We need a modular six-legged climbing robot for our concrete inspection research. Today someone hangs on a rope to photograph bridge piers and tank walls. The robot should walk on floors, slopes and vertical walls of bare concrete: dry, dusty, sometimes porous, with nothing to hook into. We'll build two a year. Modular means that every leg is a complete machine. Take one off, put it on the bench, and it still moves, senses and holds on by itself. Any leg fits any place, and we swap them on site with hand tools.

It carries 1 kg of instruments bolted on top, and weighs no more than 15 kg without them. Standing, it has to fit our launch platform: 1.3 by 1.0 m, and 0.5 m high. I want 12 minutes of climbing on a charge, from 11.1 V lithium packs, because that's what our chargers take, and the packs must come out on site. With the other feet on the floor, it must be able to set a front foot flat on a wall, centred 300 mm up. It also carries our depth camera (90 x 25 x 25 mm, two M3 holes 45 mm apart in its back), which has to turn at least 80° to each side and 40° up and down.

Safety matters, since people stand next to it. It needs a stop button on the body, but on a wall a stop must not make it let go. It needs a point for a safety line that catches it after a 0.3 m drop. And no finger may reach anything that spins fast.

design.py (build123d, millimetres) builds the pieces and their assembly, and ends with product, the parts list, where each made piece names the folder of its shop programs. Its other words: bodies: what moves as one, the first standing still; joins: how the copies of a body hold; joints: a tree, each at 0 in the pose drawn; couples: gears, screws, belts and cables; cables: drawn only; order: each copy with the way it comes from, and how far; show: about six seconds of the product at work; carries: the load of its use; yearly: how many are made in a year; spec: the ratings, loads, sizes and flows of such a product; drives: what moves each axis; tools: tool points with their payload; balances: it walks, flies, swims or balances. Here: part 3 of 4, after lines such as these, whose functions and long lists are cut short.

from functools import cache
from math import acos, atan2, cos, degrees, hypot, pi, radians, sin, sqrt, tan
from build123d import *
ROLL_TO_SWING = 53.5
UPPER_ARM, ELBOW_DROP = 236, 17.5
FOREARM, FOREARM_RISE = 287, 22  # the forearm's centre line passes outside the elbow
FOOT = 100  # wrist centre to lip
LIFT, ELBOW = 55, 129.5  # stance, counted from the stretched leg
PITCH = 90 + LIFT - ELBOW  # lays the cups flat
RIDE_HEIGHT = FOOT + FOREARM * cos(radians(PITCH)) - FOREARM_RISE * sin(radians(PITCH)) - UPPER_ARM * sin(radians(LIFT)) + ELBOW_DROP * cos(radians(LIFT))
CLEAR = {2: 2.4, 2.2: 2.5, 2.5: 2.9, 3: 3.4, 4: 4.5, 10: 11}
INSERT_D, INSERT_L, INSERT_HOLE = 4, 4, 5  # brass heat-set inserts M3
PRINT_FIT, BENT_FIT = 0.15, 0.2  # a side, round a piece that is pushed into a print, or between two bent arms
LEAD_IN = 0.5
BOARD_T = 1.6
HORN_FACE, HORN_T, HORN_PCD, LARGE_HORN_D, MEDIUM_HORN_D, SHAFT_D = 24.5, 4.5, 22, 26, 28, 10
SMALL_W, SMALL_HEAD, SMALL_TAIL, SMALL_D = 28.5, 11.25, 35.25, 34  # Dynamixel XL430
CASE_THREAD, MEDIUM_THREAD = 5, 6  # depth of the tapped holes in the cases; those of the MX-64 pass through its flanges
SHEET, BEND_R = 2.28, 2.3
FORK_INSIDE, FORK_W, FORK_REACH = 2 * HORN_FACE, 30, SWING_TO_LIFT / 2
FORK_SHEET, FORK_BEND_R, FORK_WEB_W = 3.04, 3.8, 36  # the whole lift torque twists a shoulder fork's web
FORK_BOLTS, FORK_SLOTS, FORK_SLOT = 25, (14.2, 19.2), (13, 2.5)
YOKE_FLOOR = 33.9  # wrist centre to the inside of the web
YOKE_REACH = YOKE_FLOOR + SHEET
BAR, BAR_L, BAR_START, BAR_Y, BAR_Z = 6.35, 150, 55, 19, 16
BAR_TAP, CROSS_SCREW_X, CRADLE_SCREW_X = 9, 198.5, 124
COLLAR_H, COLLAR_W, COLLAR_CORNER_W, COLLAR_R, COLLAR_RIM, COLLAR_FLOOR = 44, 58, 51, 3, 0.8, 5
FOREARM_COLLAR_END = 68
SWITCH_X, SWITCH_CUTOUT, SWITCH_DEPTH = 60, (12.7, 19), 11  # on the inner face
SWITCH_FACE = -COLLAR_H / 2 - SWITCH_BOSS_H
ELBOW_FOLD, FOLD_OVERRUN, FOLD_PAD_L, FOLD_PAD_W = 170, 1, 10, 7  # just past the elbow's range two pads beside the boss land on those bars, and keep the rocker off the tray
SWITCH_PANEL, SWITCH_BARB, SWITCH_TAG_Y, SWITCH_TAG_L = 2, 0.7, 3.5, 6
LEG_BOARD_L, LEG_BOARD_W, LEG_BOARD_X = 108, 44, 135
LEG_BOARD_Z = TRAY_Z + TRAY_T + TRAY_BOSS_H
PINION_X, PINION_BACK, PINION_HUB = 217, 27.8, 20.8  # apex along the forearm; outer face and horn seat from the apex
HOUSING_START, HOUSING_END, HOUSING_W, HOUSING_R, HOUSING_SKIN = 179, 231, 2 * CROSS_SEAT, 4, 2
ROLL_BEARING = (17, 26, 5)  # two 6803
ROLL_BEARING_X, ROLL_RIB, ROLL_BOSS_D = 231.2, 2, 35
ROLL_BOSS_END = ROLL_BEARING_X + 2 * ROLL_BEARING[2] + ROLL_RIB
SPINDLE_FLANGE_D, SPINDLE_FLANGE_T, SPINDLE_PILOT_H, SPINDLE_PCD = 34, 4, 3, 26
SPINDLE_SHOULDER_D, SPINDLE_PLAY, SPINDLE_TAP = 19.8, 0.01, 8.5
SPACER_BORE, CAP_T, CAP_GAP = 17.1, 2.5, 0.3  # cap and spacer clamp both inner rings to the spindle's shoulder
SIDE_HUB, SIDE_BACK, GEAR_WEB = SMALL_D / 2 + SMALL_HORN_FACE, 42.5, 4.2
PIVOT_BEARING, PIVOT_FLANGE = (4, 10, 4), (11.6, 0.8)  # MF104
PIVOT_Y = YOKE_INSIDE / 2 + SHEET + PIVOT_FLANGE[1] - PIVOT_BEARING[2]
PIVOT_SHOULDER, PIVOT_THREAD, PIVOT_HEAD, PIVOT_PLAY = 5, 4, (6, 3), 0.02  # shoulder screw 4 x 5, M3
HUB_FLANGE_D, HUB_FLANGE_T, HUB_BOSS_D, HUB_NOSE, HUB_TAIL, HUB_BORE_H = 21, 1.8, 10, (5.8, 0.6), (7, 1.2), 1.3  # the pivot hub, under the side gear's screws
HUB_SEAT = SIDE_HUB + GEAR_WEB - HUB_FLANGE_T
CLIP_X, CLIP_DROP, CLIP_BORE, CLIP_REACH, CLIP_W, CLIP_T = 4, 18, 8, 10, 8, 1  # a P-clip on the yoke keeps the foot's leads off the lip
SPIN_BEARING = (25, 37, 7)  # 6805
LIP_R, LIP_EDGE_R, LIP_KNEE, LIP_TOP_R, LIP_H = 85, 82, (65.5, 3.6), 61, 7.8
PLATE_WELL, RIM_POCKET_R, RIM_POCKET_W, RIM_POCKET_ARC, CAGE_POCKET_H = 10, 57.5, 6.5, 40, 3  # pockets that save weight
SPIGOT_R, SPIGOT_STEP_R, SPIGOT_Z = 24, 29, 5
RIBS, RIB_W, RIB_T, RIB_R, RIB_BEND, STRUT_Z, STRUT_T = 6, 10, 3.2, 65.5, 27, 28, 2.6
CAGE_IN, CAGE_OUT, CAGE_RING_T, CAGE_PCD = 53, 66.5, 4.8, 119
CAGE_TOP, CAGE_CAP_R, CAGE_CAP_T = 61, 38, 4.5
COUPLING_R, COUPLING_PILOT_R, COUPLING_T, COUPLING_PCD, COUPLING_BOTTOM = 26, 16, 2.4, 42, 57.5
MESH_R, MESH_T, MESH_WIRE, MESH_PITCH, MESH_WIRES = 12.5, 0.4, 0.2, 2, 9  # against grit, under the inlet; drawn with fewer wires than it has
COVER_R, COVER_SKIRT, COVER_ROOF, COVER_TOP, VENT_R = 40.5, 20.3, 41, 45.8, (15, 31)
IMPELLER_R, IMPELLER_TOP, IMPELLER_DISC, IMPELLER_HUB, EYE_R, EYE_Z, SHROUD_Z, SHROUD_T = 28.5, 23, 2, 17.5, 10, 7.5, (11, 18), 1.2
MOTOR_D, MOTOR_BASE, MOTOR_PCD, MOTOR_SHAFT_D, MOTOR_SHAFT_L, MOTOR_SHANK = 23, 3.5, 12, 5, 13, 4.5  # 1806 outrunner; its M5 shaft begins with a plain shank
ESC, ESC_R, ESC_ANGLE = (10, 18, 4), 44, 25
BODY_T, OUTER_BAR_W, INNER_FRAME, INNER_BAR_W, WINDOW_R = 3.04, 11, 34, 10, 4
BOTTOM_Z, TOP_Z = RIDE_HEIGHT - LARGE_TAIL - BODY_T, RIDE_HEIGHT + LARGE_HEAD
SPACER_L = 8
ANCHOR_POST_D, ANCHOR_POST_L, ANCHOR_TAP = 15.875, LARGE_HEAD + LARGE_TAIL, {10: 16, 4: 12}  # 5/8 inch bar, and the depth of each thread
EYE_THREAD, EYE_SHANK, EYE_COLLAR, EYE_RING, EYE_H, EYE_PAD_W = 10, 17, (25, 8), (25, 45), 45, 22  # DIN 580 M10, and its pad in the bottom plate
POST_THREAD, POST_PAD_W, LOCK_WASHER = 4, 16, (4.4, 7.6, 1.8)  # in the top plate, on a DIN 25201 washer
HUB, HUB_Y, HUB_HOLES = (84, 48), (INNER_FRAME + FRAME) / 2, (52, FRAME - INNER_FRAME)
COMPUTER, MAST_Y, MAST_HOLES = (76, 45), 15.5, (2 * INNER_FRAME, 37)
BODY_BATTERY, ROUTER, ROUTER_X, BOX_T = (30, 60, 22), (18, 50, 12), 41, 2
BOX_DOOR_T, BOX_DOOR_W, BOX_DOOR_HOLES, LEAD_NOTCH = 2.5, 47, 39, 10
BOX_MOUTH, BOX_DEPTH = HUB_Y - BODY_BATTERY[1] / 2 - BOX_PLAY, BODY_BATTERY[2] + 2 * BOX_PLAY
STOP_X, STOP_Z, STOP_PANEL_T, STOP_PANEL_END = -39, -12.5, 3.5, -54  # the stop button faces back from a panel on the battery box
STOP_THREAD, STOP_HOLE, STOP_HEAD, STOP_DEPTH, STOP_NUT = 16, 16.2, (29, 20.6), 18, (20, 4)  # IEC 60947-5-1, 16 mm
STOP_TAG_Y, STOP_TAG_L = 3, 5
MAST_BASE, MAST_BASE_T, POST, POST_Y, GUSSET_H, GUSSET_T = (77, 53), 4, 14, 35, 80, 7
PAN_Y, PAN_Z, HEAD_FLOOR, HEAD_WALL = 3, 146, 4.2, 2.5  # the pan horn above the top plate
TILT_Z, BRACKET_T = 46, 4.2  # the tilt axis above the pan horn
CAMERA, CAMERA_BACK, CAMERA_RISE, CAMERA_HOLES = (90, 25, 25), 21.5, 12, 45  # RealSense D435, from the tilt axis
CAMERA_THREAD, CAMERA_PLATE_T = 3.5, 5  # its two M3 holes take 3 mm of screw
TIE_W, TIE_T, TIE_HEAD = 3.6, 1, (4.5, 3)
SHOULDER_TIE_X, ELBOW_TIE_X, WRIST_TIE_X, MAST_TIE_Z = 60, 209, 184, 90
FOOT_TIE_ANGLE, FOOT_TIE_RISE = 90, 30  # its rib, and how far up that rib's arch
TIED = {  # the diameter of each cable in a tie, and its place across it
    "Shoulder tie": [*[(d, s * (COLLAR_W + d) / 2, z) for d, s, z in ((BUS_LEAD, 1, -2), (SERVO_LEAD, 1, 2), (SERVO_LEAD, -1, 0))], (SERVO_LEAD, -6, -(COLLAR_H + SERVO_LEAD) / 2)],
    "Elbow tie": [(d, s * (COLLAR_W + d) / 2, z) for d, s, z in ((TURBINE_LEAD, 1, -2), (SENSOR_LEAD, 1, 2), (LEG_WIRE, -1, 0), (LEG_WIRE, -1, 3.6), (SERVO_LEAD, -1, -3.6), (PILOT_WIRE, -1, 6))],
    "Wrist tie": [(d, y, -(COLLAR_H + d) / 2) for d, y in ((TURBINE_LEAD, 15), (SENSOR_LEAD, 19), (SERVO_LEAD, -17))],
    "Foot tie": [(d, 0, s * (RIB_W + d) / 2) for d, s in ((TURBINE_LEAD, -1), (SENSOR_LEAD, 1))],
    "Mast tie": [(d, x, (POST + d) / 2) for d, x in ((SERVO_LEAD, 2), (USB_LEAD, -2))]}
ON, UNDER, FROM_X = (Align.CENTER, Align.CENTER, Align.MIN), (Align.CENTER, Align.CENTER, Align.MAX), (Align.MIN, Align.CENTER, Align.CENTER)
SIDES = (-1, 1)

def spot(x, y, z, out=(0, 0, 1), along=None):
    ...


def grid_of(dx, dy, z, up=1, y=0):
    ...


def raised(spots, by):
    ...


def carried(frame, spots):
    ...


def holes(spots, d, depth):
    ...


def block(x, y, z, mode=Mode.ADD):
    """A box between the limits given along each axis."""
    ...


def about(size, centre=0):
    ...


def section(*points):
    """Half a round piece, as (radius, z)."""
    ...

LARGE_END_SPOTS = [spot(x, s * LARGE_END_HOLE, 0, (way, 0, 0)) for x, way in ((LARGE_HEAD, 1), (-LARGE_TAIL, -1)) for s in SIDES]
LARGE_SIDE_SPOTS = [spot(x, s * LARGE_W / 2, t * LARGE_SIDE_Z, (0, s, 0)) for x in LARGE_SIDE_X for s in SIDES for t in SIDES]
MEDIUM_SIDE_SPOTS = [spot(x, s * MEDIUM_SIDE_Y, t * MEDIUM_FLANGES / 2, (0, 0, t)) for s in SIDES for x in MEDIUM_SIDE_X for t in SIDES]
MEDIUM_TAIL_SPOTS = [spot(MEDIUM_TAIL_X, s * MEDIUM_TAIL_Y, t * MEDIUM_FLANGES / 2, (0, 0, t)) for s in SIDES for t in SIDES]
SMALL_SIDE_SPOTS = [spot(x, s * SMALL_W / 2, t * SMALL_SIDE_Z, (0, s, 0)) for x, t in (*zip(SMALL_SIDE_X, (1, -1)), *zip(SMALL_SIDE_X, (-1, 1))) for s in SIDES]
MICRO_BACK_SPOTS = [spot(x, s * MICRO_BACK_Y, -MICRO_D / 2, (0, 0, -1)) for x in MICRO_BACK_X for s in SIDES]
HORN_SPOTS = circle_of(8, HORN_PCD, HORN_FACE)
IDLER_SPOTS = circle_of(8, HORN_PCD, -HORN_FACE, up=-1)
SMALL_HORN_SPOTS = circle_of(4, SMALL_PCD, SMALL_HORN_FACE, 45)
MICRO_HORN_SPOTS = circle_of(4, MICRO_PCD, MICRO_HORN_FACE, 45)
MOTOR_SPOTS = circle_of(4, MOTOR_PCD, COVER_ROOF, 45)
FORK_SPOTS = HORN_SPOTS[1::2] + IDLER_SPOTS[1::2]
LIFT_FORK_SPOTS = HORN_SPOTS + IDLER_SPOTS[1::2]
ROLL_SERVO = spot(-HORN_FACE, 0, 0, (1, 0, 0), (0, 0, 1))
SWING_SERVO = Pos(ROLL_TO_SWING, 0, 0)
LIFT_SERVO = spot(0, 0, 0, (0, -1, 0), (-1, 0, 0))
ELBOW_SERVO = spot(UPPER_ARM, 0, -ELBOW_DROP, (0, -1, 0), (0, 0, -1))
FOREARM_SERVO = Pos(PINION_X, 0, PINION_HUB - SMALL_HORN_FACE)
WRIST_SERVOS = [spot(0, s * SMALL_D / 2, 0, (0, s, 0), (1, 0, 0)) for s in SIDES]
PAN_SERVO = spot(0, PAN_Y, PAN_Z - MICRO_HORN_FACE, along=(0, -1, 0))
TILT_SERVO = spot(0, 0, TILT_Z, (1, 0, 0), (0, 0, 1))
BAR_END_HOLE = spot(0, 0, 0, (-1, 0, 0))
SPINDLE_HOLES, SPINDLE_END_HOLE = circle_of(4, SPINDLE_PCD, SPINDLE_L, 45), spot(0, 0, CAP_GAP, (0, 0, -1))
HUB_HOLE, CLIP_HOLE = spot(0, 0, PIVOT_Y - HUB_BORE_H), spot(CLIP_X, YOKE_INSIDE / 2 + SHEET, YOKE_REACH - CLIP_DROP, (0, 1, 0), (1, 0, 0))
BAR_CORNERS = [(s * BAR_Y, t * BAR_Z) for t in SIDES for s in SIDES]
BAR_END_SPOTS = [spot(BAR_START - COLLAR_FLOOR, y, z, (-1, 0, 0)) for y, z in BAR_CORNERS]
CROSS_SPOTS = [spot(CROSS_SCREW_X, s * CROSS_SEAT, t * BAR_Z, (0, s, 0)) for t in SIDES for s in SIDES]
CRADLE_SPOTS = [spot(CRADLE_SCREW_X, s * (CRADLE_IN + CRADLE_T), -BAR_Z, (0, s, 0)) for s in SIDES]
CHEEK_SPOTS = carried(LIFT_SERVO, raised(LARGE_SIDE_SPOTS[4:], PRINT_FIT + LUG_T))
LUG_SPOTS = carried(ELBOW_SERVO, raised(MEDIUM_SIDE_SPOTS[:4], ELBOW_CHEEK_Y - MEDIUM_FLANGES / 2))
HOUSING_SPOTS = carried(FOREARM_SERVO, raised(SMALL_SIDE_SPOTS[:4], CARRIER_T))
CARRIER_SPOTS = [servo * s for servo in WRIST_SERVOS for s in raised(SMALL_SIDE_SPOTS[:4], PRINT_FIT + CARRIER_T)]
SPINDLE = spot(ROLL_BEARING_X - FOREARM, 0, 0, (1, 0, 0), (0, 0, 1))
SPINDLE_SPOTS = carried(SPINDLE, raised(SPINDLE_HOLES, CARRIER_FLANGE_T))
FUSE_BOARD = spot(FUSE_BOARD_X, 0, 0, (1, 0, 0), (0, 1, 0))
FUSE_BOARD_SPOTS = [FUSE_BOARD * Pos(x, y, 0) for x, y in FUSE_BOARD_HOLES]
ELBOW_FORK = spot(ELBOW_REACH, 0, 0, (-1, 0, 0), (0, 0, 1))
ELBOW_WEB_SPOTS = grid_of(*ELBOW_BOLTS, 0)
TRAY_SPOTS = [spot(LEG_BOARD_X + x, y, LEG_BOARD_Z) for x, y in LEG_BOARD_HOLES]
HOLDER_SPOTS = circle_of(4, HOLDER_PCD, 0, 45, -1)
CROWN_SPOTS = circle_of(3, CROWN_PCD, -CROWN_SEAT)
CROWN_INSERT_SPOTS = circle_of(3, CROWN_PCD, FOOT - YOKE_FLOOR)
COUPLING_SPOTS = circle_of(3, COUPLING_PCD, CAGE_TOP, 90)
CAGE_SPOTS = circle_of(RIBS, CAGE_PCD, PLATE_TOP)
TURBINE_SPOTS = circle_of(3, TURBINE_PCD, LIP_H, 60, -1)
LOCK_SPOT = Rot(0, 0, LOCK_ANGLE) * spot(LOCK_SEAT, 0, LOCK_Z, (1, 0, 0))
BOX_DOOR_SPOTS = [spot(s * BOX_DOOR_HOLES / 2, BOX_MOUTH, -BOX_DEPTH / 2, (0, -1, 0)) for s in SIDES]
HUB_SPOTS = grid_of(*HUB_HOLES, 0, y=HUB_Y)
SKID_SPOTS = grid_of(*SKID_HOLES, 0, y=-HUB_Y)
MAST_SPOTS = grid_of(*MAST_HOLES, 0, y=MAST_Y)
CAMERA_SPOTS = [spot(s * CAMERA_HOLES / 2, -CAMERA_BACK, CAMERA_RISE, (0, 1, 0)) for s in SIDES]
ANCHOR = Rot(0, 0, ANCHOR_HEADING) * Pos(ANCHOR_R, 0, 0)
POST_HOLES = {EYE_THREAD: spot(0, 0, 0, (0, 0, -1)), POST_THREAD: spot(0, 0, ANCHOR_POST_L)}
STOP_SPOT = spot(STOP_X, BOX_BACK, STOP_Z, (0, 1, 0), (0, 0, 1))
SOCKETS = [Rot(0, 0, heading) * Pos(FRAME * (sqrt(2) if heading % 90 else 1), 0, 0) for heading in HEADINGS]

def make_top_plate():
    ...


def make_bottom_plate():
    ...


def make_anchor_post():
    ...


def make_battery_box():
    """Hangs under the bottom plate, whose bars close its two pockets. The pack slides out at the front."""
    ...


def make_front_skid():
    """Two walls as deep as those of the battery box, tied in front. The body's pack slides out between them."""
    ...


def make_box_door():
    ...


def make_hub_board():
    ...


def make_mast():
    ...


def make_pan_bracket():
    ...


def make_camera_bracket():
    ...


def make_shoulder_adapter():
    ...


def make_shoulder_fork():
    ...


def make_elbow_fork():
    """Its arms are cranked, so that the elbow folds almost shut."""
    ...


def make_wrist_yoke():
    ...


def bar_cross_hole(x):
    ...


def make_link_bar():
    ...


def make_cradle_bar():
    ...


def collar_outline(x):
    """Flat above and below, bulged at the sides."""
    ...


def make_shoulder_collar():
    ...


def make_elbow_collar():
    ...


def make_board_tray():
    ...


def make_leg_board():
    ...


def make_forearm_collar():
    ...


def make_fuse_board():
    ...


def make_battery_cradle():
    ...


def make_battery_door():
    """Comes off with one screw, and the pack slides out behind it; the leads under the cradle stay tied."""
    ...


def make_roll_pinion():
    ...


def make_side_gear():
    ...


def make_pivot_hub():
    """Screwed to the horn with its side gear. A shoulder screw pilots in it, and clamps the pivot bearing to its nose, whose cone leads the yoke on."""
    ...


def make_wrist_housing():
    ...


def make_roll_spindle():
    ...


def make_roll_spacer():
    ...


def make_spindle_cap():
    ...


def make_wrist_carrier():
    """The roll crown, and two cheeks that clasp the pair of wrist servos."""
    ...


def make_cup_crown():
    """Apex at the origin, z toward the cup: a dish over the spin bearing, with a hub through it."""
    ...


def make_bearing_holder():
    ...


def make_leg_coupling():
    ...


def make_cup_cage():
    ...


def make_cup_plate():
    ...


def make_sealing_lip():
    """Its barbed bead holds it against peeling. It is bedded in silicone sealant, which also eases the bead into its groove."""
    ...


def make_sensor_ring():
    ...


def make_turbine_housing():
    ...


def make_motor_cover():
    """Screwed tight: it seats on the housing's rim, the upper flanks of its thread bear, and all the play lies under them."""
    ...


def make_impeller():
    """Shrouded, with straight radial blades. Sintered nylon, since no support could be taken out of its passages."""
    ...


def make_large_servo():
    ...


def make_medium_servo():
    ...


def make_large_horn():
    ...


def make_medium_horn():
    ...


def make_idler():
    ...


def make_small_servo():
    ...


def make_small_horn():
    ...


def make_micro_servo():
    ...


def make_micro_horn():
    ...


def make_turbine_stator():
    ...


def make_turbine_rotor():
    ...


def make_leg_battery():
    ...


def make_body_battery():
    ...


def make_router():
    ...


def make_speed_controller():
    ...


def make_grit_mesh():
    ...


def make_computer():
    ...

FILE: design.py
def make_depth_camera():
    length, depth, height = CAMERA
    with BuildPart() as camera:
        with BuildSketch(Plane.XZ.offset(CAMERA_BACK)):
            with Locations((0, CAMERA_RISE)):
                RectangleRounded(length, height, 9)
        extrude(amount=depth)
        fillet(camera.edges().group_by(Axis.Y)[-1], 3)
        with BuildSketch(Plane.XZ.offset(CAMERA_BACK + depth)):  # front glass
            with Locations((0, CAMERA_RISE)):
                RectangleRounded(length - 4, height - 4, 7)
        extrude(amount=-0.5, mode=Mode.SUBTRACT)
        holes([spot(x, -CAMERA_BACK - depth, CAMERA_RISE, (0, -1, 0)) for x in (-32, -11, 18, 32)], 8, 1.5)  # imagers and projector
        holes(CAMERA_SPOTS, 3, CAMERA_THREAD)
    return camera.part


def make_main_switch():
    with BuildPart() as switch:
        block(about(SWITCH_CUTOUT[1]), about(SWITCH_CUTOUT[0]), (-SWITCH_DEPTH, 0))
        block(about(21), about(15), (0, 2))
        with BuildSketch(Plane.XZ):
            Polygon((-8.3, 2), (8.3, 2), (8.3, 5.1), (-8.3, 3), align=None)
        extrude(amount=5, both=True)
        end, catch = SWITCH_CUTOUT[1] / 2, -SWITCH_PANEL - 0.2
        with BuildSketch(Plane.XZ):  # spring wings
            for s in SIDES:
                Polygon(*[(s * (end - 1), catch), (s * (end - 1), catch - 6), (s * end, catch - 6), (s * (end + SWITCH_BARB), catch)][::s], align=None)
        extrude(amount=2, both=True)
        for s in SIDES:
            block(about(0.8, s * SWITCH_TAG_Y), about(4.8), (-SWITCH_DEPTH - SWITCH_TAG_L, -SWITCH_DEPTH))
    return switch.part


def make_stop_button():
    """From the face of its panel: a mushroom head on a collar, and the contact block with its two tags behind."""
    (head_d, head_h), r = STOP_HEAD, STOP_THREAD / 2
    with BuildPart() as button:
        revolve(section((0, -STOP_DEPTH), (r - LEAD_IN, -STOP_DEPTH), (r - LEAD_IN, -10), (r, -10 + LEAD_IN), (r, 0), (r + 3, 0), (r + 3, 3), (r, 3), (r, head_h / 2),
                        (head_d / 2, head_h / 2), (head_d / 2, head_h), (0, head_h)), Axis.Z)
        fillet(button.edges().group_by(Axis.Z)[-1], 4)
        for s in SIDES:
            block(about(2.8), about(0.5, s * STOP_TAG_Y), (-STOP_DEPTH - STOP_TAG_L, -STOP_DEPTH))
    return button.part


def make_anchor_eye():
    """From the face of its collar."""
    (collar_d, collar_h), (inside, outside), r = EYE_COLLAR, EYE_RING, EYE_THREAD / 2
    with BuildPart() as eye:
        revolve(section((0, -EYE_SHANK), (r - 1, -EYE_SHANK), (r, 1 - EYE_SHANK), (r, 0), (collar_d / 2, 0), (collar_d / 2, collar_h / 2), (collar_d / 2 - 3, collar_h), (0, collar_h)), Axis.Z)
        with Locations(spot(0, 0, EYE_H - outside / 2 + 0.2, (0, 1, 0))):
            Torus((inside + outside) / 4, (outside - inside) / 4)
    return eye.part


def make_lead_clip():
    """A P-clip, from its screw hole."""
    with BuildPart() as clip:
        with BuildSketch(Plane.XZ):
            with Locations((-CLIP_REACH, CLIP_T + CLIP_BORE / 2)):
                Circle(CLIP_BORE / 2 + CLIP_T)
            with Locations((-CLIP_REACH, 0)):
                Rectangle(CLIP_REACH + CLIP_W / 2, 2 * CLIP_T, align=(Align.MIN, Align.MIN))
            with Locations((-CLIP_REACH, CLIP_T + CLIP_BORE / 2)):
                Circle(CLIP_BORE / 2, mode=Mode.SUBTRACT)
        extrude(amount=CLIP_W / 2, both=True)
        holes([spot(0, 0, 2 * CLIP_T)], CLEAR[3], 2 * CLIP_T)
    return clip.part


def cable_tie(name, outline, head):
    """A band drawn tight round an outline and the cables beside it."""
    with BuildSketch() as bundle:
        add(outline)
        for d, x, y in TIED[name]:
            with Locations((x, y)):
                Circle(d / 2 + 0.05)
        make_hull()
    with BuildPart() as tie:
        with BuildSketch():
            add(bundle.sketch)
            offset(amount=TIE_T)
            with Locations(head):
                Rectangle(*TIE_HEAD, align=(Align.CENTER, Align.MIN))
            add(bundle.sketch, mode=Mode.SUBTRACT)
        extrude(amount=TIE_W / 2, both=True)
    return tie.part


def make_shoulder_tie():
    return cable_tie("Shoulder tie", Plane.YZ.to_local_coords(collar_outline(0)), Location((18, -COLLAR_H / 2), 180))


def make_elbow_tie():
    return cable_tie("Elbow tie", Plane.YZ.to_local_coords(collar_outline(0)), Location((18, COLLAR_H / 2), 0))


def make_wrist_tie():
    return cable_tie("Wrist tie", RectangleRounded(HOUSING_W, COLLAR_H, HOUSING_R), Location((HOUSING_W / 2, -10), -90))


def make_foot_tie():
    return cable_tie("Foot tie", Rectangle(RIB_T + 0.1, RIB_W), Location((-RIB_T / 2, 0), 90))


def make_mast_tie():
    return cable_tie("Mast tie", RectangleRounded(POST, POST, 2), Location((-POST / 2, 0), 90))


# ================================================================ Standard parts
def screw(d, length, head, key):
    """head: its outline from the shank round to the top of the axis."""
    top = head[-1][1]
    with BuildPart() as part:
        revolve(section((0, -length), (0.38 * d, -length), (d / 2, 0.12 * d - length), *head), Axis.Z)
        with BuildSketch(Plane.XY.offset(top)):
            RegularPolygon(key / 2, 6, major_radius=False)
        extrude(amount=-0.35 * d, mode=Mode.SUBTRACT)
    return part.part


@cache
def cap_screw(d, length):
    r, key = {2: (1.9, 1.5), 2.5: (2.25, 2), 3: (2.75, 2.5)}[d]  # ISO 4762
    return screw(d, length, [(d / 2, 0), (r, 0), (r, d), (0, d)], key)


@cache
def button_screw(d, length):
    r, high, key = {2.5: (2.35, 1.4, 1.5), 3: (2.85, 1.65, 2), 4: (3.8, 2.2, 2.5)}[d]  # ISO 7380
    return screw(d, length, [(d / 2, 0), (r, 0), (0.92 * r, 0.4 * high), (0.45 * r, high), (0, high)], key)


@cache
def countersunk_screw(length):
    return screw(3, length, [(1.5, -1.86), (3.36, 0), (0, 0)], 2)  # ISO 10642 M3


def make_pivot_screw():
    shank, (head_d, head_h) = (PIVOT_BEARING[0] - PIVOT_PLAY) / 2, PIVOT_HEAD
    return screw(3, PIVOT_SHOULDER + PIVOT_THREAD, [(1.5, -PIVOT_SHOULDER), (shank, -PIVOT_SHOULDER), (shank, 0), (head_d / 2, 0), (head_d / 2, head_h), (0, head_h)], 2)


@cache
def tapping_screw(length):
    with BuildPart() as part:
        revolve(section((0, -length), (0.2, -length), (1.1, 1.76 - length), (1.1, 0), (2.1, 0), (2.1, 1.06), (1.4, 1.83), (0, 1.83)), Axis.Z)
        with Locations((0, 0, 1.83)), PolarLocations(0, 2, 0, 180):
            Box(2.2, 0.5, 1, align=UNDER, mode=Mode.SUBTRACT)
    return part.part


def hexagon(d, flats, height, collar=0):
    with BuildPart() as part:
        with BuildSketch():
            RegularPolygon(flats / 2, 6, major_radius=False)
        extrude(amount=height)
        if collar:
            Cylinder(flats / 2 - 0.2, height + collar, align=ON)
        Hole(d / 2)
    return part.part


def ring(bore, outside, width, flange=None):
    with BuildPart() as part:
        Cylinder(outside / 2, width, align=ON)
        if flange:
            with Locations((0, 0, width)):
                Cylinder(flange[0] / 2, flange[1], align=UNDER)
        Hole(bore / 2)
    return part.part


def bearing(bore, outside, width, flange=None):
    """Inner and outer ring."""
    race = bore + 0.32 * (outside - bore)
    return ring(bore, race, width), ring(race + (0.8 if flange else 0.4), outside, width, flange)


def make_insert():
    with BuildPart() as insert:
        Cylinder(INSERT_D / 2, INSERT_L, align=UNDER)
        Hole(1.5)
    return insert.part


# ================================================================ Where everything sits
def leg_frames(socket):
    mount = Pos(0, 0, RIDE_HEIGHT) * socket * Pos(HORN_FACE, 0, 0)
    cross = mount * Pos(ROLL_TO_SWING + FORK_REACH, 0, 0)
    upper = cross * Pos(FORK_REACH, 0, 0) * Rot(0, -LIFT, 0)
    forearm = upper * Pos(UPPER_ARM, 0, -ELBOW_DROP) * Rot(0, ELBOW, 0) * Pos(0, 0, FOREARM_RISE)
    wrist = forearm * Pos(FOREARM, 0, 0)
    yoke = wrist * Rot(0, PITCH - 90, 0)
    foot = yoke * Pos(0, 0, -FOOT)
    return {"body": mount, "hip": mount, "cross": cross, "upper arm": upper, "forearm": forearm, "pinion": forearm, "carrier": wrist, "yoke": yoke, "pale gear": yoke, "dark gear": yoke, "foot": foot, "impeller": foot}


LEGS = [leg_frames(socket) for socket in SOCKETS]
HERE, FLIP = Location(), Rot(180, 0, 0)
SWING_HORN = Pos(-FORK_REACH, 0, 0)
LIFT_HORN = Pos(FORK_REACH, 0, 0) * LIFT_SERVO
ELBOW_HORN = spot(0, 0, -FOREARM_RISE, (0, -1, 0), (1, 0, 0))
FORK_BOLT_SPOTS = carried(spot(0, 0, 0, (-1, 0, 0), (0, 0, 1)), grid_of(FORK_BOLTS, FORK_BOLTS, 0))
GEAR_AXES = [spot(0, 0, 0, (0, s, 0), (0, 0, -1)) for s in SIDES]
ROLL_BEARINGS = [spot(ROLL_BEARING_X + k * (ROLL_BEARING[2] + ROLL_RIB), 0, 0, (1, 0, 0)) for k in range(2)]
BAR_PLACES = [Pos(BAR_START, y, z) for y, z in BAR_CORNERS]
YOKE_WEB = Pos(0, 0, -YOKE_FLOOR)
SHOULDER_TIE, ELBOW_TIE, WRIST_TIE = (spot(x, 0, 0, (1, 0, 0), (0, 1, 0)) for x in (SHOULDER_TIE_X, ELBOW_TIE_X, WRIST_TIE_X))
FOOT_TIE = Rot(0, 0, FOOT_TIE_ANGLE) * Pos(RIB_R - RIB_BEND, 0, CAGE_TOP - RIB_BEND) * Rot(0, -FOOT_TIE_RISE, 0) * Pos(RIB_BEND - RIB_T / 2, 0, 0)
MAST_TIE, CLIP = Pos(0, POST_Y, MAST_TIE_Z), Pos(0, 0, -YOKE_REACH) * CLIP_HOLE


def gear_parts(axis):
    horn = axis * Pos(0, 0, SMALL_D / 2)
    return {"Wrist horn": [horn], "Gear screw": carried(horn, raised(SMALL_HORN_SPOTS, GEAR_WEB)), "Pivot hub": [axis],
            "Pivot bearing inner ring": [axis * Pos(0, 0, PIVOT_Y)], "Pivot screw": [axis * Pos(0, 0, PIVOT_Y + PIVOT_BEARING[2])]}


# One leg: each link's pieces, in that link's frame
LEG = {
    "body": {"Roll servo": [ROLL_SERVO],
             "Socket screw": carried(ROLL_SERVO, raised(LARGE_END_SPOTS, BODY_T))},
    "hip": {"Roll horn": [ROLL_SERVO],
            "Shoulder adapter": [spot(0, 0, 0, (1, 0, 0), (0, 1, 0))],
            "Roll horn screw": carried(ROLL_SERVO, raised(HORN_SPOTS, SHEET)),
            "Swing servo": [SWING_SERVO],
            "Adapter screw": carried(SWING_SERVO, raised(MEDIUM_TAIL_SPOTS, BENT_FIT + SHEET))},
    "cross": {"Swing horn": [SWING_HORN], "Lift horn": [LIFT_HORN], "Idler": [SWING_HORN, LIFT_HORN],
              "Shoulder fork": [spot(0, 0, 0, (-1, 0, 0), (0, 1, 0)), spot(0, 0, 0, (1, 0, 0), (0, 0, 1))],
              "Fork bolt": raised(FORK_BOLT_SPOTS, FORK_SHEET),
              "Fork nut": [s * FLIP * Pos(0, 0, FORK_SHEET) for s in FORK_BOLT_SPOTS],
              "Swing fork screw": carried(SWING_HORN, raised(FORK_SPOTS, FORK_SHEET)), "Lift fork screw": carried(LIFT_HORN, raised(LIFT_FORK_SPOTS, FORK_SHEET))},
    "upper arm": {"Lift servo": [LIFT_SERVO], "Shoulder collar": [HERE], "Cheek screw": CHEEK_SPOTS,
                  "Link bar": BAR_PLACES, "Upper arm bar screw": BAR_END_SPOTS,
                  "Board tray": [HERE], "Leg board": [Pos(LEG_BOARD_X, 0, LEG_BOARD_Z)], "Board screw": raised(TRAY_SPOTS, BOARD_T),
                  "Elbow collar": [HERE], "Collar cross screw": CROSS_SPOTS,
                  "Elbow servo": [ELBOW_SERVO], "Lug screw": LUG_SPOTS, "Shoulder tie": [SHOULDER_TIE], "Elbow tie": [ELBOW_TIE]},

    "forearm": {"Elbow horn": [ELBOW_HORN], "Idler": [ELBOW_HORN], "Elbow fork": [ELBOW_FORK], "Elbow fork screw": carried(ELBOW_HORN, raised(FORK_SPOTS, SHEET)),
                "Forearm collar": [HERE], "Collar insert": carried(ELBOW_FORK, ELBOW_WEB_SPOTS), "Elbow web screw": carried(ELBOW_FORK, raised(ELBOW_WEB_SPOTS, SHEET)),
                "Main switch": [spot(SWITCH_X, 0, SWITCH_FACE, (0, 0, -1), (0, 1, 0))], "Fuse board": [FUSE_BOARD], "Fuse board screw": raised(FUSE_BOARD_SPOTS, BOARD_T),
                "Cradle bar": BAR_PLACES[:2], "Link bar": BAR_PLACES[2:], "Forearm bar screw": BAR_END_SPOTS,
                "Leg battery": [Pos((FOREARM_COLLAR_END + HOUSING_START) / 2, 0, 0)], "Battery cradle": [HERE], "Battery door": [HERE], "Cradle screw": CRADLE_SPOTS,
                "Wrist housing": [HERE], "Housing cross screw": CROSS_SPOTS,
                "Forearm servo": [FOREARM_SERVO], "Forearm servo screw": HOUSING_SPOTS,
                "Roll bearing outer ring": ROLL_BEARINGS, "Wrist tie": [WRIST_TIE]},
    "pinion": {"Forearm horn": [FOREARM_SERVO], "Roll pinion": [Pos(PINION_X, 0, 0)], "Pinion screw": carried(FOREARM_SERVO, raised(SMALL_HORN_SPOTS, GEAR_WEB))},
    "carrier": {"Roll bearing inner ring": carried(Pos(-FOREARM, 0, 0), ROLL_BEARINGS),
                "Roll spindle": [SPINDLE], "Spindle screw": SPINDLE_SPOTS, "Roll spacer": [SPINDLE * Pos(0, 0, ROLL_BEARING[2])],
                "Spindle cap": [SPINDLE * FLIP], "Cap screw": [SPINDLE * FLIP * Pos(0, 0, CAP_T)],
                "Wrist carrier": [HERE], "Wrist servo": WRIST_SERVOS, "Carrier screw": CARRIER_SPOTS},
    "pale gear": {"Pale side gear": [GEAR_AXES[0]], **gear_parts(GEAR_AXES[0])},
    "dark gear": {"Dark side gear": [GEAR_AXES[1]], **gear_parts(GEAR_AXES[1])},
    "yoke": {"Wrist yoke": [Pos(0, 0, -YOKE_REACH)], "Pivot bearing outer ring": raised(GEAR_AXES, PIVOT_Y), "Lead clip": [CLIP], "Clip screw": raised([CLIP], 2 * CLIP_T),
             "Bearing holder": [YOKE_WEB], "Holder insert": carried(YOKE_WEB, HOLDER_SPOTS), "Holder screw": carried(YOKE_WEB, raised(HOLDER_SPOTS, SHEET)), "Spin bearing outer ring": [YOKE_WEB]},
    "foot": {"Cup crown": [Pos(0, 0, FOOT) * FLIP], "Crown screw": carried(Pos(0, 0, FOOT), CROWN_SPOTS), "Spin bearing inner ring": [Pos(0, 0, FOOT) * YOKE_WEB],
             "Leg coupling": [HERE], "Coupling insert": CROWN_INSERT_SPOTS, "Coupling screw": raised(COUPLING_SPOTS, COUPLING_T),
             "Cup cage": [HERE], "Cage insert": COUPLING_SPOTS, "Cage screw": raised(CAGE_SPOTS, CAGE_RING_T),
             "Cup plate": [HERE], "Plate insert": CAGE_SPOTS, "Sealing lip": [HERE],
             "Sensor ring": [Pos(0, 0, LIP_H) * FLIP], "Turbine screw": raised(TURBINE_SPOTS, BOARD_T),
             "Turbine housing": [HERE], "Grit mesh": [Pos(0, 0, SPIGOT_Z - MESH_T)], "Motor cover": [HERE], "Lock screw": [LOCK_SPOT], "Turbine stator": [HERE], "Motor screw": raised(MOTOR_SPOTS, COVER_TOP - COVER_ROOF),
             "Speed controller": [Rot(0, 0, ESC_ANGLE) * Pos(ESC_R, 0, PLATE_WELL + ESC[2] / 2)], "Foot tie": [FOOT_TIE]},
    "impeller": {"Turbine rotor": [HERE], "Impeller": [HERE], "Impeller nut": [Pos(0, 0, IMPELLER_HUB) * FLIP]},
}

MAST = Pos(0, 0, TOP_Z + BODY_T)
PAN = MAST * Pos(0, PAN_Y, PAN_Z)
TILT = PAN * Pos(0, 0, TILT_Z)
DECK, BELLY, CEILING = Pos(0, 0, BOTTOM_Z + BODY_T), Pos(0, 0, BOTTOM_Z), Pos(0, 0, TOP_Z)
TRUNK = {
    "body": {"Bottom plate": [BELLY], "Top plate": [CEILING],
             "Spacer": carried(DECK, HUB_SPOTS) + carried(CEILING, raised(MAST_SPOTS, -SPACER_L)),
             "Anchor post": [DECK * ANCHOR], "Anchor eye": [BELLY * ANCHOR * FLIP], "Anchor lock washer": [MAST * ANCHOR], "Anchor screw": [MAST * ANCHOR * Pos(0, 0, LOCK_WASHER[2])],
             "Stop button": [BELLY * STOP_SPOT], "Stop button nut": [BELLY * STOP_SPOT * FLIP * Pos(0, 0, STOP_PANEL_T)],
             "Front skid": [BELLY], "Skid insert": carried(BELLY, SKID_SPOTS), "Skid screw": carried(DECK, SKID_SPOTS),
             "Battery box": [BELLY], "Box screw": [BELLY * s * FLIP * Pos(0, 0, BOX_T) for s in HUB_SPOTS],
             "Box door": [BELLY], "Box insert": carried(BELLY, BOX_DOOR_SPOTS), "Box door screw": carried(BELLY, raised(BOX_DOOR_SPOTS, BOX_DOOR_T)),
             "Body battery": [BELLY * Pos(0, HUB_Y, BODY_BATTERY[2] / 2 - BOX_DEPTH)], "Router": [BELLY * Pos(ROUTER_X, HUB_Y, -ROUTER[2] / 2 - PRINT_FIT)],
             "Hub board": [DECK * Pos(0, HUB_Y, SPACER_L)], "Hub screw": carried(DECK, raised(HUB_SPOTS, SPACER_L + BOARD_T)),
             "Computer": [CEILING * Pos(0, MAST_Y, -SPACER_L)], "Computer screw": [CEILING * s * FLIP * Pos(0, 0, SPACER_L + BOARD_T) for s in MAST_SPOTS],
             "Mast": [MAST], "Mast tie": [MAST * MAST_TIE], "Mast screw": carried(MAST, raised(MAST_SPOTS, MAST_BASE_T)),
             "Pan servo": [MAST * PAN_SERVO], "Pan servo screw": carried(MAST * PAN_SERVO, raised(MICRO_BACK_SPOTS, HEAD_FLOOR))},
    "pan head": {"Pan horn": [MAST * PAN_SERVO], "Pan bracket": [PAN], "Pan horn screw": carried(MAST * PAN_SERVO, raised(MICRO_HORN_SPOTS, BRACKET_T)),
                 "Tilt servo": [PAN * TILT_SERVO], "Tilt servo screw": carried(PAN * TILT_SERVO, raised(MICRO_BACK_SPOTS, BRACKET_T))},
    "camera": {"Tilt horn": [PAN * TILT_SERVO], "Camera bracket": [TILT], "Tilt horn screw": carried(PAN * TILT_SERVO, raised(MICRO_HORN_SPOTS, BRACKET_T)),
               "Depth camera": [TILT], "Camera screw": carried(TILT, raised(CAMERA_SPOTS, CAMERA_PLATE_T))},
}

# Every copy, by piece: its leg (0 on the trunk), link and place
COPIES = {}
for number, frames, table in [(0, {link: HERE for link in TRUNK}, TRUNK), *[(k + 1, frames, LEG) for k, frames in enumerate(LEGS)]]:
    for link, pieces in table.items():
        for piece, spots in pieces.items():
            COPIES.setdefault(piece, []).extend((number, link, place) for place in carried(frames[link], spots))


def placed(piece, shape):
    return [place * shape for _, _, place in COPIES[piece]]


if __name__ == "__main__":
    large_servo, large_horn = make_large_servo(), make_large_horn()
    medium_servo, medium_horn = make_medium_servo(), make_medium_horn()
    small_servo, small_horn = make_small_servo(), make_small_horn()
    micro_servo, micro_horn = make_micro_servo(), make_micro_horn()
    side_gear, insert = make_side_gear(), make_insert()
    roll_inner, roll_outer = bearing(*ROLL_BEARING)
    spin_inner, spin_outer = bearing(*SPIN_BEARING)
    pivot_inner, pivot_outer = bearing(*PIVOT_BEARING, PIVOT_FLANGE)
    assembly = Compound(children=[
        *placed("Bottom plate", make_bottom_plate()),  # Bottom plate
        *placed("Top plate", make_top_plate()),  # Top plate
        *placed("Socket screw", button_screw(2.5, 6)),  # Socket screw
        *placed("Spacer", hexagon(3, 5.5, SPACER_L)),  # Spacer
        *placed("Anchor post", make_anchor_post()),  # Anchor post
        *placed("Anchor eye", make_anchor_eye()),  # Anchor eye
        *placed("Anchor lock washer", ring(*LOCK_WASHER)),  # Anchor lock washer
        *placed("Anchor screw", button_screw(POST_THREAD, 12)),  # Anchor screw
        *placed("Front skid", make_front_skid()),  # Front skid
        *placed("Skid insert", insert),  # Skid insert
        *placed("Skid screw", button_screw(3, 8)),  # Skid screw
        *placed("Stop button", make_stop_button()),  # Stop button
        *placed("Stop button nut", ring(STOP_THREAD, *STOP_NUT)),  # Stop button nut
        *placed("Battery box", make_battery_box()),  # Battery box
        *placed("Box screw", button_screw(3, 8)),  # Box screw
        *placed("Box insert", insert),  # Box insert
        *placed("Box door", make_box_door()),  # Box door
        *placed("Box door screw", button_screw(3, 6)),  # Box door screw
        *placed("Body battery", make_body_battery()),  # Body battery
        *placed("Router", make_router()),  # Router
        *placed("Hub board", make_hub_board()),  # Hub board
        *placed("Hub screw", button_screw(3, 6)),  # Hub screw
        *placed("Computer", make_computer()),  # Computer
        *placed("Computer screw", button_screw(3, 6)),  # Computer screw
        *placed("Mast", make_mast()),  # Mast
        *placed("Mast screw", cap_screw(3, 10)),  # Mast screw
        *placed("Pan servo", micro_servo),  # Pan servo
        *placed("Pan horn", micro_horn),  # Pan horn
        *placed("Pan servo screw", cap_screw(2, 8)),  # Pan servo screw
        *placed("Pan bracket", make_pan_bracket()),  # Pan bracket
        *placed("Pan horn screw", cap_screw(2, 8)),  # Pan horn screw
        *placed("Tilt servo", micro_servo),  # Tilt servo
        *placed("Tilt horn", micro_horn),  # Tilt horn
        *placed("Tilt servo screw", cap_screw(2, 8)),  # Tilt servo screw
        *placed("Camera bracket", make_camera_bracket()),  # Camera bracket
        *placed("Tilt horn screw", cap_screw(2, 8)),  # Tilt horn screw
        *placed("Depth camera", make_depth_camera()),  # Depth camera
        *placed("Camera screw", button_screw(3, 8)),  # Camera screw
        *placed("Roll servo", large_servo),  # Roll servo
        *placed("Roll horn", large_horn),  # Roll horn
        *placed("Shoulder adapter", make_shoulder_adapter()),  # Shoulder adapter
        *placed("Roll horn screw", cap_screw(2.5, 6)),  # Roll horn screw
        *placed("Swing servo", medium_servo),  # Swing servo
        *placed("Swing horn", medium_horn),  # Swing horn
        *placed("Adapter screw", cap_screw(2.5, 6)),  # Adapter screw
        *placed("Idler", make_idler()),  # Idler
        *placed("Shoulder fork", make_shoulder_fork()),  # Shoulder fork
        *placed("Fork bolt", cap_screw(3, 12)),  # Fork bolt
        *placed("Fork nut", hexagon(3, 5.5, 2.4, 1.6)),  # Fork nut
        *placed("Swing fork screw", button_screw(2.5, 6)),  # Swing fork screw
        *placed("Lift fork screw", button_screw(2.5, 6)),  # Lift fork screw
        *placed("Lift servo", large_servo),  # Lift servo
        *placed("Lift horn", large_horn),  # Lift horn
        *placed("Shoulder collar", make_shoulder_collar()),  # Shoulder collar
        *placed("Cheek screw", cap_screw(2.5, 8)),  # Cheek screw
        *placed("Link bar", make_link_bar()),  # Link bar
        *placed("Upper arm bar screw", cap_screw(3, 12)),  # Upper arm bar screw
        *placed("Board tray", make_board_tray()),  # Board tray
        *placed("Leg board", make_leg_board()),  # Leg board
        *placed("Board screw", tapping_screw(6.5)),  # Board screw
        *placed("Elbow collar", make_elbow_collar()),  # Elbow collar
        *placed("Collar cross screw", button_screw(3, 8)),  # Collar cross screw
        *placed("Elbow servo", medium_servo),  # Elbow servo
        *placed("Elbow horn", medium_horn),  # Elbow horn
        *placed("Lug screw", button_screw(2.5, 12)),  # Lug screw
        *placed("Elbow fork", make_elbow_fork()),  # Elbow fork
        *placed("Elbow fork screw", button_screw(2.5, 6)),  # Elbow fork screw
        *placed("Elbow web screw", button_screw(3, 6)),  # Elbow web screw
        *placed("Forearm collar", make_forearm_collar()),  # Forearm collar
        *placed("Collar insert", insert),  # Collar insert
        *placed("Main switch", make_main_switch()),  # Main switch
        *placed("Fuse board", make_fuse_board()),  # Fuse board
        *placed("Fuse board screw", tapping_screw(6.5)),  # Fuse board screw
        *placed("Cradle bar", make_cradle_bar()),  # Cradle bar
        *placed("Forearm bar screw", cap_screw(3, 12)),  # Forearm bar screw
        *placed("Leg battery", make_leg_battery()),  # Leg battery
        *placed("Battery cradle", make_battery_cradle()),  # Battery cradle
        *placed("Battery door", make_battery_door()),  # Battery door
        *placed("Cradle screw", button_screw(3, 6)),  # Cradle screw
        *placed("Wrist housing", make_wrist_housing()),  # Wrist housing
        *placed("Housing cross screw", button_screw(3, 8)),  # Housing cross screw
        *placed("Forearm servo", small_servo),  # Forearm servo
        *placed("Forearm horn", small_horn),  # Forearm horn
        *placed("Forearm servo screw", cap_screw(2.5, 8)),  # Forearm servo screw
        *placed("Roll pinion", make_roll_pinion()),  # Roll pinion
        *placed("Pinion screw", cap_screw(2, 8)),  # Pinion screw
        *placed("Roll bearing outer ring", roll_outer),  # Roll bearing outer ring
        *placed("Roll bearing inner ring", roll_inner),  # Roll bearing inner ring
        *placed("Roll spindle", make_roll_spindle()),  # Roll spindle
        *placed("Spindle screw", countersunk_screw(8)),  # Spindle screw
        *placed("Roll spacer", make_roll_spacer()),  # Roll spacer
        *placed("Spindle cap", make_spindle_cap()),  # Spindle cap
        *placed("Cap screw", countersunk_screw(10)),  # Cap screw
        *placed("Wrist carrier", make_wrist_carrier()),  # Wrist carrier
        *placed("Wrist servo", small_servo),  # Wrist servo
        *placed("Wrist horn", small_horn),  # Wrist horn
        *placed("Carrier screw", button_screw(2.5, 8)),  # Carrier screw
        *placed("Pale side gear", side_gear),  # Pale side gear
        *placed("Dark side gear", side_gear),  # Dark side gear
        *placed("Gear screw", cap_screw(2, 8)),  # Gear screw
        *placed("Pivot hub", make_pivot_hub()),  # Pivot hub
        *placed("Pivot bearing outer ring", pivot_outer),  # Pivot bearing outer ring
        *placed("Pivot bearing inner ring", pivot_inner),  # Pivot bearing inner ring
        *placed("Pivot screw", make_pivot_screw()),  # Pivot screw
        *placed("Wrist yoke", make_wrist_yoke()),  # Wrist yoke
        *placed("Lead clip", make_lead_clip()),  # Lead clip
        *placed("Clip screw", button_screw(3, 4)),  # Clip screw
        *placed("Bearing holder", make_bearing_holder()),  # Bearing holder
        *placed("Holder insert", insert),  # Holder insert
        *placed("Holder screw", countersunk_screw(6)),  # Holder screw
        *placed("Spin bearing outer ring", spin_outer),  # Spin bearing outer ring
        *placed("Spin bearing inner ring", spin_inner),  # Spin bearing inner ring
        *placed("Cup crown", make_cup_crown()),  # Cup crown
        *placed("Crown screw", cap_screw(3, 12)),  # Crown screw
        *placed("Leg coupling", make_leg_coupling()),  # Leg coupling
        *placed("Coupling insert", insert),  # Coupling insert
        *placed("Coupling screw", countersunk_screw(6)),  # Coupling screw
        *placed("Cup cage", make_cup_cage()),  # Cup cage
        *placed("Cage insert", insert),  # Cage insert
        *placed("Cage screw", button_screw(3, 8)),  # Cage screw
        *placed("Cup plate", make_cup_plate()),  # Cup plate
        *placed("Plate insert", insert),  # Plate insert
        *placed("Sealing lip", make_sealing_lip()),  # Sealing lip
        *placed("Sensor ring", make_sensor_ring()),  # Sensor ring
        *placed("Turbine housing", make_turbine_housing()),  # Turbine housing
        *placed("Grit mesh", make_grit_mesh()),  # Grit mesh
        *placed("Turbine screw", tapping_screw(13)),  # Turbine screw
        *placed("Motor cover", make_motor_cover()),  # Motor cover
        *placed("Lock screw", tapping_screw(9.5)),  # Lock screw
        *placed("Turbine stator", make_turbine_stator()),  # Turbine stator
        *placed("Turbine rotor", make_turbine_rotor()),  # Turbine rotor
        *placed("Motor screw", cap_screw(2, 8)),  # Motor screw
        *placed("Impeller", make_impeller()),  # Impeller
        *placed("Impeller nut", hexagon(5, 8, 4.7, 1.5)),  # Impeller nut
        *placed("Speed controller", make_speed_controller()),  # Speed controller
        *placed("Shoulder tie", make_shoulder_tie()),  # Shoulder tie
        *placed("Elbow tie", make_elbow_tie()),  # Elbow tie
        *placed("Wrist tie", make_wrist_tie()),  # Wrist tie
        *placed("Foot tie", make_foot_tie()),  # Foot tie
        *placed("Mast tie", make_mast_tie()),  # Mast tie
    ])


# ================================================================ The product
NUMBERS = range(1, len(LEGS) + 1)
X, Y, Z = Vector(1, 0, 0), Vector(0, 1, 0), Vector(0, 0, 1)
GREY, PALE, DARK, BLACK, OCHRE = "#707074 plastic", "#88888a plastic", "#2e2e31 plastic", "#0c0c0e plastic", "#7c680e plastic"
SHEET_ALLOY, BAR_ALLOY, NYLON = "aluminium 5052-H32", "aluminium 6061-T6", "PA6-GF30"


def named(leg, piece, link=None):
    return [f"{piece}-{k + 1}" for k, (number, on, _) in enumerate(COPIES[piece]) if number == leg and link in (None, on)]


def one(leg, piece, link=None):
    return named(leg, piece, link)[0]


def body_name(leg, link):
    return link if leg == 0 or link == "body" else f"{link} {leg}"


def point(frame, at=(0, 0, 0)):
    return [round(v, 3) for v in (frame * Pos(*at)).position]


def direction(frame, way):
    return [round(v, 6) for v in (frame * Pos(*way)).position - frame.position]


def tapped(spots, d, depth):
    return [{"male": False, "d": d, "pitch": {2: 0.4, 2.5: 0.45, 3: 0.5, 4: 0.7, 10: 1.5, STOP_THREAD: 1}[d], "from": point(s), "to": point(s, (0, 0, -depth))} for s in spots]


def made(piece, material, finish, **more):
    return {piece: {"folder": piece.lower().replace(" ", "_"), "material": material, "finish": finish, **more}}


def bought(name, *pieces, **more):
    return {piece: {"bought": name, **more} for piece in pieces}


def servo(name, cases, horns, grams, case_threads, horn_threads, finish, case=NYLON, output=BAR_ALLOY):
    """Case and output of one unit; the output is a twentieth of its mass."""
    return {**bought(name, *cases, finish=finish, material=case, grams=0.95 * grams, threads=case_threads),
            **bought(name, *horns, finish="aluminium" if output == BAR_ALLOY else finish, material=output, grams=0.05 * grams, threads=horn_threads)}


CROSS_THREAD, CRADLE_THREAD = (tapped([bar_cross_hole(x)], 3, BAR) for x in (CROSS_SCREW_X, CRADLE_SCREW_X))
END_THREAD = tapped([BAR_END_HOLE], 3, BAR_TAP)

PIECES = {
    **made("Top plate", BAR_ALLOY, "aluminium"), **made("Bottom plate", BAR_ALLOY, "#38383a paint"),
    **made("Anchor post", BAR_ALLOY, "black paint", threads=[thread for d, end in POST_HOLES.items() for thread in tapped([end], d, ANCHOR_TAP[d])]),
    **made("Front skid", "ABS", DARK), **made("Battery box", "ABS", DARK), **made("Box door", "ABS", DARK), **made("Hub board", "FR4", "#15171a plastic"),
    **made("Mast", "ABS", DARK), **made("Pan bracket", "ABS", BLACK), **made("Camera bracket", "ABS", BLACK),
    **made("Shoulder adapter", SHEET_ALLOY, "aluminium"), **made("Shoulder fork", SHEET_ALLOY, "aluminium"), **made("Elbow fork", SHEET_ALLOY, "#58585c paint"),
    **made("Wrist yoke", SHEET_ALLOY, "#6c6c70 paint", threads=tapped([CLIP_HOLE], 3, SHEET)),
    **made("Link bar", BAR_ALLOY, "aluminium", threads=END_THREAD + CROSS_THREAD),
    **made("Cradle bar", BAR_ALLOY, "aluminium", threads=END_THREAD + CROSS_THREAD + CRADLE_THREAD),
    **made("Shoulder collar", "ABS", GREY), **made("Elbow collar", "ABS", GREY), **made("Forearm collar", "ABS", GREY),
    **made("Board tray", "ABS", GREY), **made("Battery cradle", "ABS", GREY), **made("Battery door", "ABS", GREY),
    **made("Leg board", "FR4", "#1c5a22 plastic"), **made("Fuse board", "FR4", "#1c5a22 plastic"),
    **made("Wrist housing", "ABS", DARK), **made("Wrist carrier", "ABS", DARK), **made("Roll pinion", "ABS", PALE),
    **made("Roll spindle", BAR_ALLOY, "aluminium", threads=tapped(SPINDLE_HOLES, 3, SPINDLE_FLANGE_T) + tapped([SPINDLE_END_HOLE], 3, SPINDLE_TAP)),
    **made("Roll spacer", BAR_ALLOY, "aluminium"), **made("Spindle cap", BAR_ALLOY, "aluminium"),
    **made("Pivot hub", BAR_ALLOY, "aluminium", threads=tapped([HUB_HOLE], 3, HUB_HOLE.position.Z - HUB_SEAT + HUB_TAIL[1])),
    **made("Pale side gear", "ABS", GREY, folder="side_gear"), **made("Dark side gear", "ABS", DARK, folder="side_gear"),
    **made("Cup crown", "ABS", DARK), **made("Bearing holder", "ABS", DARK), **made("Leg coupling", "ABS", DARK),
    **made("Cup cage", "ABS", BLACK), **made("Cup plate", "ABS", BLACK), **made("Sealing lip", "silicone", "#0f4c63 rubber"), **made("Sensor ring", "FR4", "#1c5a22 plastic"),
    **made("Turbine housing", "ABS", OCHRE), **made("Motor cover", "ABS", OCHRE),
    **made("Impeller", "PA12", "white plastic"),
    # The MX-64's threads are nuts held in its flanges, and the two small cases have plain holes in which the screws form their threads
    **servo("servo Dynamixel XH540-W270, 12 V 4.9 A, stall 9.9 N m, 39 rpm, gearbox 272.5:1, absolute encoder", ("Roll servo", "Lift servo"), ("Roll horn", "Lift horn"), 165,
            tapped(LARGE_END_SPOTS + LARGE_SIDE_SPOTS, 2.5, CASE_THREAD), tapped(HORN_SPOTS, 2.5, HORN_T), "#1d1d20 paint", case=BAR_ALLOY),
    **servo("servo Dynamixel MX-64, 12 V 4.1 A, stall 6.4 N m, 63 rpm, gearbox 200:1, absolute encoder", ("Swing servo", "Elbow servo"), ("Swing horn", "Elbow horn"), 135,
            tapped(MEDIUM_SIDE_SPOTS + MEDIUM_TAIL_SPOTS, 2.5, MEDIUM_THREAD), tapped(HORN_SPOTS, 2.5, HORN_T), "#111113 plastic"),
    **servo("servo Dynamixel XL430-W250, 11.1 V 1.3 A, stall 1.4 N m, 57 rpm, gearbox 258.5:1, absolute encoder", ("Forearm servo", "Wrist servo"), ("Forearm horn", "Wrist horn"), 57,
            tapped(SMALL_SIDE_SPOTS, 2.5, CASE_THREAD), tapped(SMALL_HORN_SPOTS, 2, HORN_T), BLACK, output=NYLON),
    **servo("servo Dynamixel XL330-M288, 5 V 1.5 A, stall 0.52 N m, 103 rpm, gearbox 288.4:1, absolute encoder", ("Pan servo", "Tilt servo"), ("Pan horn", "Tilt horn"), 18,
            tapped(MICRO_BACK_SPOTS, 2, CASE_THREAD), tapped(MICRO_HORN_SPOTS, 2, HORN_T), BLACK, output=NYLON),
    **bought("Dynamixel idler with its bearing, 8 x M2.5 on 22", "Idler", finish="aluminium", material=BAR_ALLOY, grams=5, threads=tapped(IDLER_SPOTS, 2.5, HORN_T)),
    **bought("brushless outrunner motor 1806, 2700 KV, 11.1 V 10 A", "Turbine stator", finish="black paint", material=BAR_ALLOY, grams=11, threads=tapped(MOTOR_SPOTS, 2, MOTOR_BASE)),
    **bought("brushless outrunner motor 1806, 2700 KV, 11.1 V 10 A", "Turbine rotor", finish="black paint", material="steel C45", grams=9,
             threads=[{"male": True, "d": MOTOR_SHAFT_D, "pitch": 0.8, "from": [0, 0, IMPELLER_TOP - MOTOR_SHANK], "to": [0, 0, IMPELLER_TOP - MOTOR_SHAFT_L]}]),
    **bought("brushless speed controller 12 A, 7 to 17 V", "Speed controller", finish=BLACK, material="FR4", grams=4),
    **bought("stainless wire mesh disc 25 with rim, openings 0.5, wire 0.2", "Grit mesh", finish="steel", material="stainless steel 303", grams=0.8),
    **bought("hard-case lithium polymer battery 3S 11.1 V 2.6 Ah 40 A with balancing protection board, thermistor and XT60 plug", "Leg battery", finish="#14506a plastic", material="PVC", grams=200),
    **bought("hard-case lithium polymer battery 3S 11.1 V 1.0 Ah with protection board, thermistor and XT30 plug", "Body battery", finish=BLACK, material="PVC", grams=80),
    **bought("six-core single-board computer with heat sink, 5 V 10 W", "Computer", finish="#202022 paint", material=BAR_ALLOY, grams=55),
    **bought("Wi-Fi router module 5 V 1.5 W", "Router", finish=BLACK, material="ABS", grams=14),
    **bought("colour and depth camera RealSense D435, USB 5 V 2 W", "Depth camera", finish="#404043 paint", material=BAR_ALLOY, grams=72, threads=tapped(CAMERA_SPOTS, 3, CAMERA_THREAD)),
    **bought("rocker switch 12 V DC 20 A, snap-in for a 13 x 19 cut-out", "Main switch", finish="#b02020 plastic", material=NYLON, grams=4),
    **bought("emergency stop button 16 mm, latching mushroom head 29, one positive-opening NC contact 30 V 1 A", "Stop button", finish="#b02020 plastic", material=NYLON, grams=13,
             threads=[{"male": True, "d": STOP_THREAD, "pitch": 1, "from": [0, 0, 0], "to": [0, 0, -9.5]}]),
    **bought("ring nut M16 x 1 for panel switches", "Stop button nut", finish=BLACK, material=NYLON, grams=0.6, threads=tapped([spot(0, 0, STOP_NUT[1])], STOP_THREAD, STOP_NUT[1])),
    **bought("lifting eye bolt DIN 580 M10, working load 230 kg, 115 kg sideways, set with thread lock", "Anchor eye", finish="zinc steel", material="case-hardening steel 16MnCr5", grams=110,  # C15E
             threads=[{"male": True, "d": EYE_THREAD, "pitch": 1.5, "from": [0, 0, 0], "to": [0, 0, -EYE_SHANK]}]),
    **bought("cable tie 3.6 x 250, cut off at its head", "Shoulder tie", "Elbow tie", finish=GREY, material="PA6", grams=1, flexible=True),
    **bought("cable tie 3.6 x 250, cut off at its head", "Wrist tie", finish=DARK, material="PA6", grams=1, flexible=True),
    **bought("cable tie 3.6 x 100, cut off at its head", "Foot tie", "Mast tie", finish=BLACK, material="PA6", grams=0.3, flexible=True),
    **bought("hexagon spacer M3 x 8, female", "Spacer", finish="brass", material="brass C360", grams=1.3, threads=tapped([spot(0, 0, SPACER_L)], 3, SPACER_L)),
    **bought("BEARING 6803", "Roll bearing outer ring", "Roll bearing inner ring"),
    **bought("BEARING 6805", "Spin bearing outer ring", "Spin bearing inner ring"),
    **bought("flanged ball bearing MF104, 4 x 10 x 4", "Pivot bearing outer ring", finish="steel", material="bearing steel 100Cr6", grams=1.1),
    **bought("flanged ball bearing MF104, 4 x 10 x 4", "Pivot bearing inner ring", finish="steel", material="bearing steel 100Cr6", grams=0.4),
    **bought("socket shoulder screw 4 x 5, thread M3", "Pivot screw", finish="steel", material="stainless steel 303", grams=1.3,
             threads=[{"male": True, "d": 3, "pitch": 0.5, "from": [0, 0, -PIVOT_SHOULDER], "to": [0, 0, -PIVOT_SHOULDER - PIVOT_THREAD]}]),
    **bought("nylon P-clip 8, for an M3 screw", "Lead clip", finish=BLACK, material="PA6", grams=0.5),
    **bought("INSERT M3x4", "Collar insert", "Holder insert", "Coupling insert", "Cage insert", "Plate insert", "Box insert", "Skid insert"),
    # Machine screws are bought with a nylon locking patch, since liquid thread lock cracks ABS; the names leave it out
    **bought("ISO4762 M2x8", "Pan servo screw", "Pan horn screw", "Tilt servo screw", "Tilt horn screw", "Pinion screw", "Gear screw", "Motor screw", finish="blackened steel"),
    **bought("ISO4762 M2.5x6", "Roll horn screw", "Adapter screw", finish="blackened steel"),
    **bought("ISO4762 M2.5x8", "Cheek screw", "Forearm servo screw", finish="blackened steel"),
    **bought("ISO4762 M3x10", "Mast screw", finish="blackened steel"),
    **bought("ISO4762 M3x12", "Fork bolt", "Upper arm bar screw", "Forearm bar screw", "Crown screw", finish="blackened steel"),
    **bought("ISO7380 M2.5x6", "Socket screw", "Swing fork screw", "Lift fork screw", "Elbow fork screw"), **bought("ISO7380 M2.5x8", "Carrier screw"), **bought("ISO7380 M2.5x12", "Lug screw"),
    **bought("ISO7380 M3x4", "Clip screw"), **bought("ISO7380 M3x6", "Hub screw", "Computer screw", "Elbow web screw", "Cradle screw", "Box door screw"),
    **bought("ISO7380 M3x8", "Box screw", "Camera screw", "Collar cross screw", "Housing cross screw", "Cage screw", "Skid screw"),
    **bought("ISO7380 M4x12", "Anchor screw", finish="zinc steel"),
    **bought("wedge lock washer pair DIN 25201 M4", "Anchor lock washer", finish="steel", material="stainless steel 303", grams=0.4),
    **bought("ISO10642 M3x6", "Coupling screw", "Holder screw"), **bought("ISO10642 M3x8", "Spindle screw"), **bought("ISO10642 M3x10", "Cap screw"),
    **bought("TAPPING 2.2x6.5", "Board screw", "Fuse board screw"), **bought("TAPPING 2.2x9.5", "Lock screw"), **bought("TAPPING 2.2x13", "Turbine screw"),
    **bought("ISO10511 M3", "Fork nut"), **bought("ISO7040 M5", "Impeller nut"),
}

BODIES = {"body": []}
for piece, copies in COPIES.items():
    for k, (number, link, _) in enumerate(copies):
        BODIES.setdefault(body_name(number, link), []).append(f"{piece}-{k + 1}")


def joins(leg):
    heat_set = [("Collar insert", "Forearm collar"), ("Holder insert", "Bearing holder"), ("Coupling insert", "Leg coupling"), ("Cage insert", "Cup cage"), ("Plate insert", "Cup plate")]
    pressed = [("Pivot bearing outer ring", "Wrist yoke")]
    epoxy = [("Roll bearing outer ring", "Wrist housing"), ("Spin bearing outer ring", "Bearing holder"), ("Spin bearing inner ring", "Cup crown")]  # each also lies between shoulders
    sealant = [(piece, "Cup plate") for piece in ("Sensor ring", "Turbine housing", "Speed controller")] + [("Grit mesh", "Turbine housing")]  # silicone; the first two close the cup
    tied = [("Shoulder tie", "Shoulder collar"), ("Elbow tie", "Elbow collar"), ("Wrist tie", "Wrist housing"), ("Foot tie", "Cup cage")]
    snapped = [("Main switch", "Forearm collar"), ("Sealing lip", "Cup plate")]
    kinds = {"press": heat_set + pressed, "glue": epoxy + sealant, "tie": tied, "snap": snapped}  # the knurled inserts are melted in, not pressed
    return [[copy, one(leg, host), kind] for kind, pairs in kinds.items() for piece, host in pairs for copy in named(leg, piece)]

def joints(leg):
    """Ranges are counted from the stance. Only the folded elbow has a hard stop: the controller keeps each leg off its neighbours and the body."""
    rows = [("shoulder roll", "body", "hip", (0, 0, 0), X, (-180, 180)),
            ("shoulder swing", "hip", "cross", (-FORK_REACH, 0, 0), Z, (-110, 110)),
            ("shoulder lift", "cross", "upper arm", (0, 0, 0), -Y, (-45 - LIFT, 110 - LIFT)),  # further down, a bent leg's cup would strike the skids
            ("elbow", "upper arm", "forearm", (0, 0, -FOREARM_RISE), Y, (-35 - ELBOW, ELBOW_FOLD - ELBOW)),
            ("forearm roll", "forearm", "carrier", (ROLL_BOSS_END - ROLL_BEARING[2] - FOREARM, 0, 0), X, (-180, 180)),
            ("wrist pitch", "carrier", "yoke", (0, 0, 0), Y, (-90 - PITCH, 90 - PITCH)),
            ("cup spin", "yoke", "foot", (0, 0, FOOT - YOKE_FLOOR + SPIN_BEARING[2] / 2), Z, (-180, 180)),
            ("roll pinion", "forearm", "pinion", (PINION_X, 0, PINION_HUB), Z, None),
            ("pale gear", "yoke", "pale gear", (0, -SIDE_BACK, 0), Y, None),
            ("dark gear", "yoke", "dark gear", (0, SIDE_BACK, 0), Y, None),
            ("turbine", "foot", "impeller", (0, 0, COVER_ROOF - MOTOR_BASE), Z, None)]
    frames = LEGS[leg - 1]
    return [{"name": f"{name} {leg}", "type": "hinge", "on": body_name(leg, on), "moves": body_name(leg, moves), "at": point(frames[moves], at), "axis": direction(frames[moves], axis),
             **({"range": list(limits)} if limits else {})} for name, on, moves, at, axis, limits in rows]
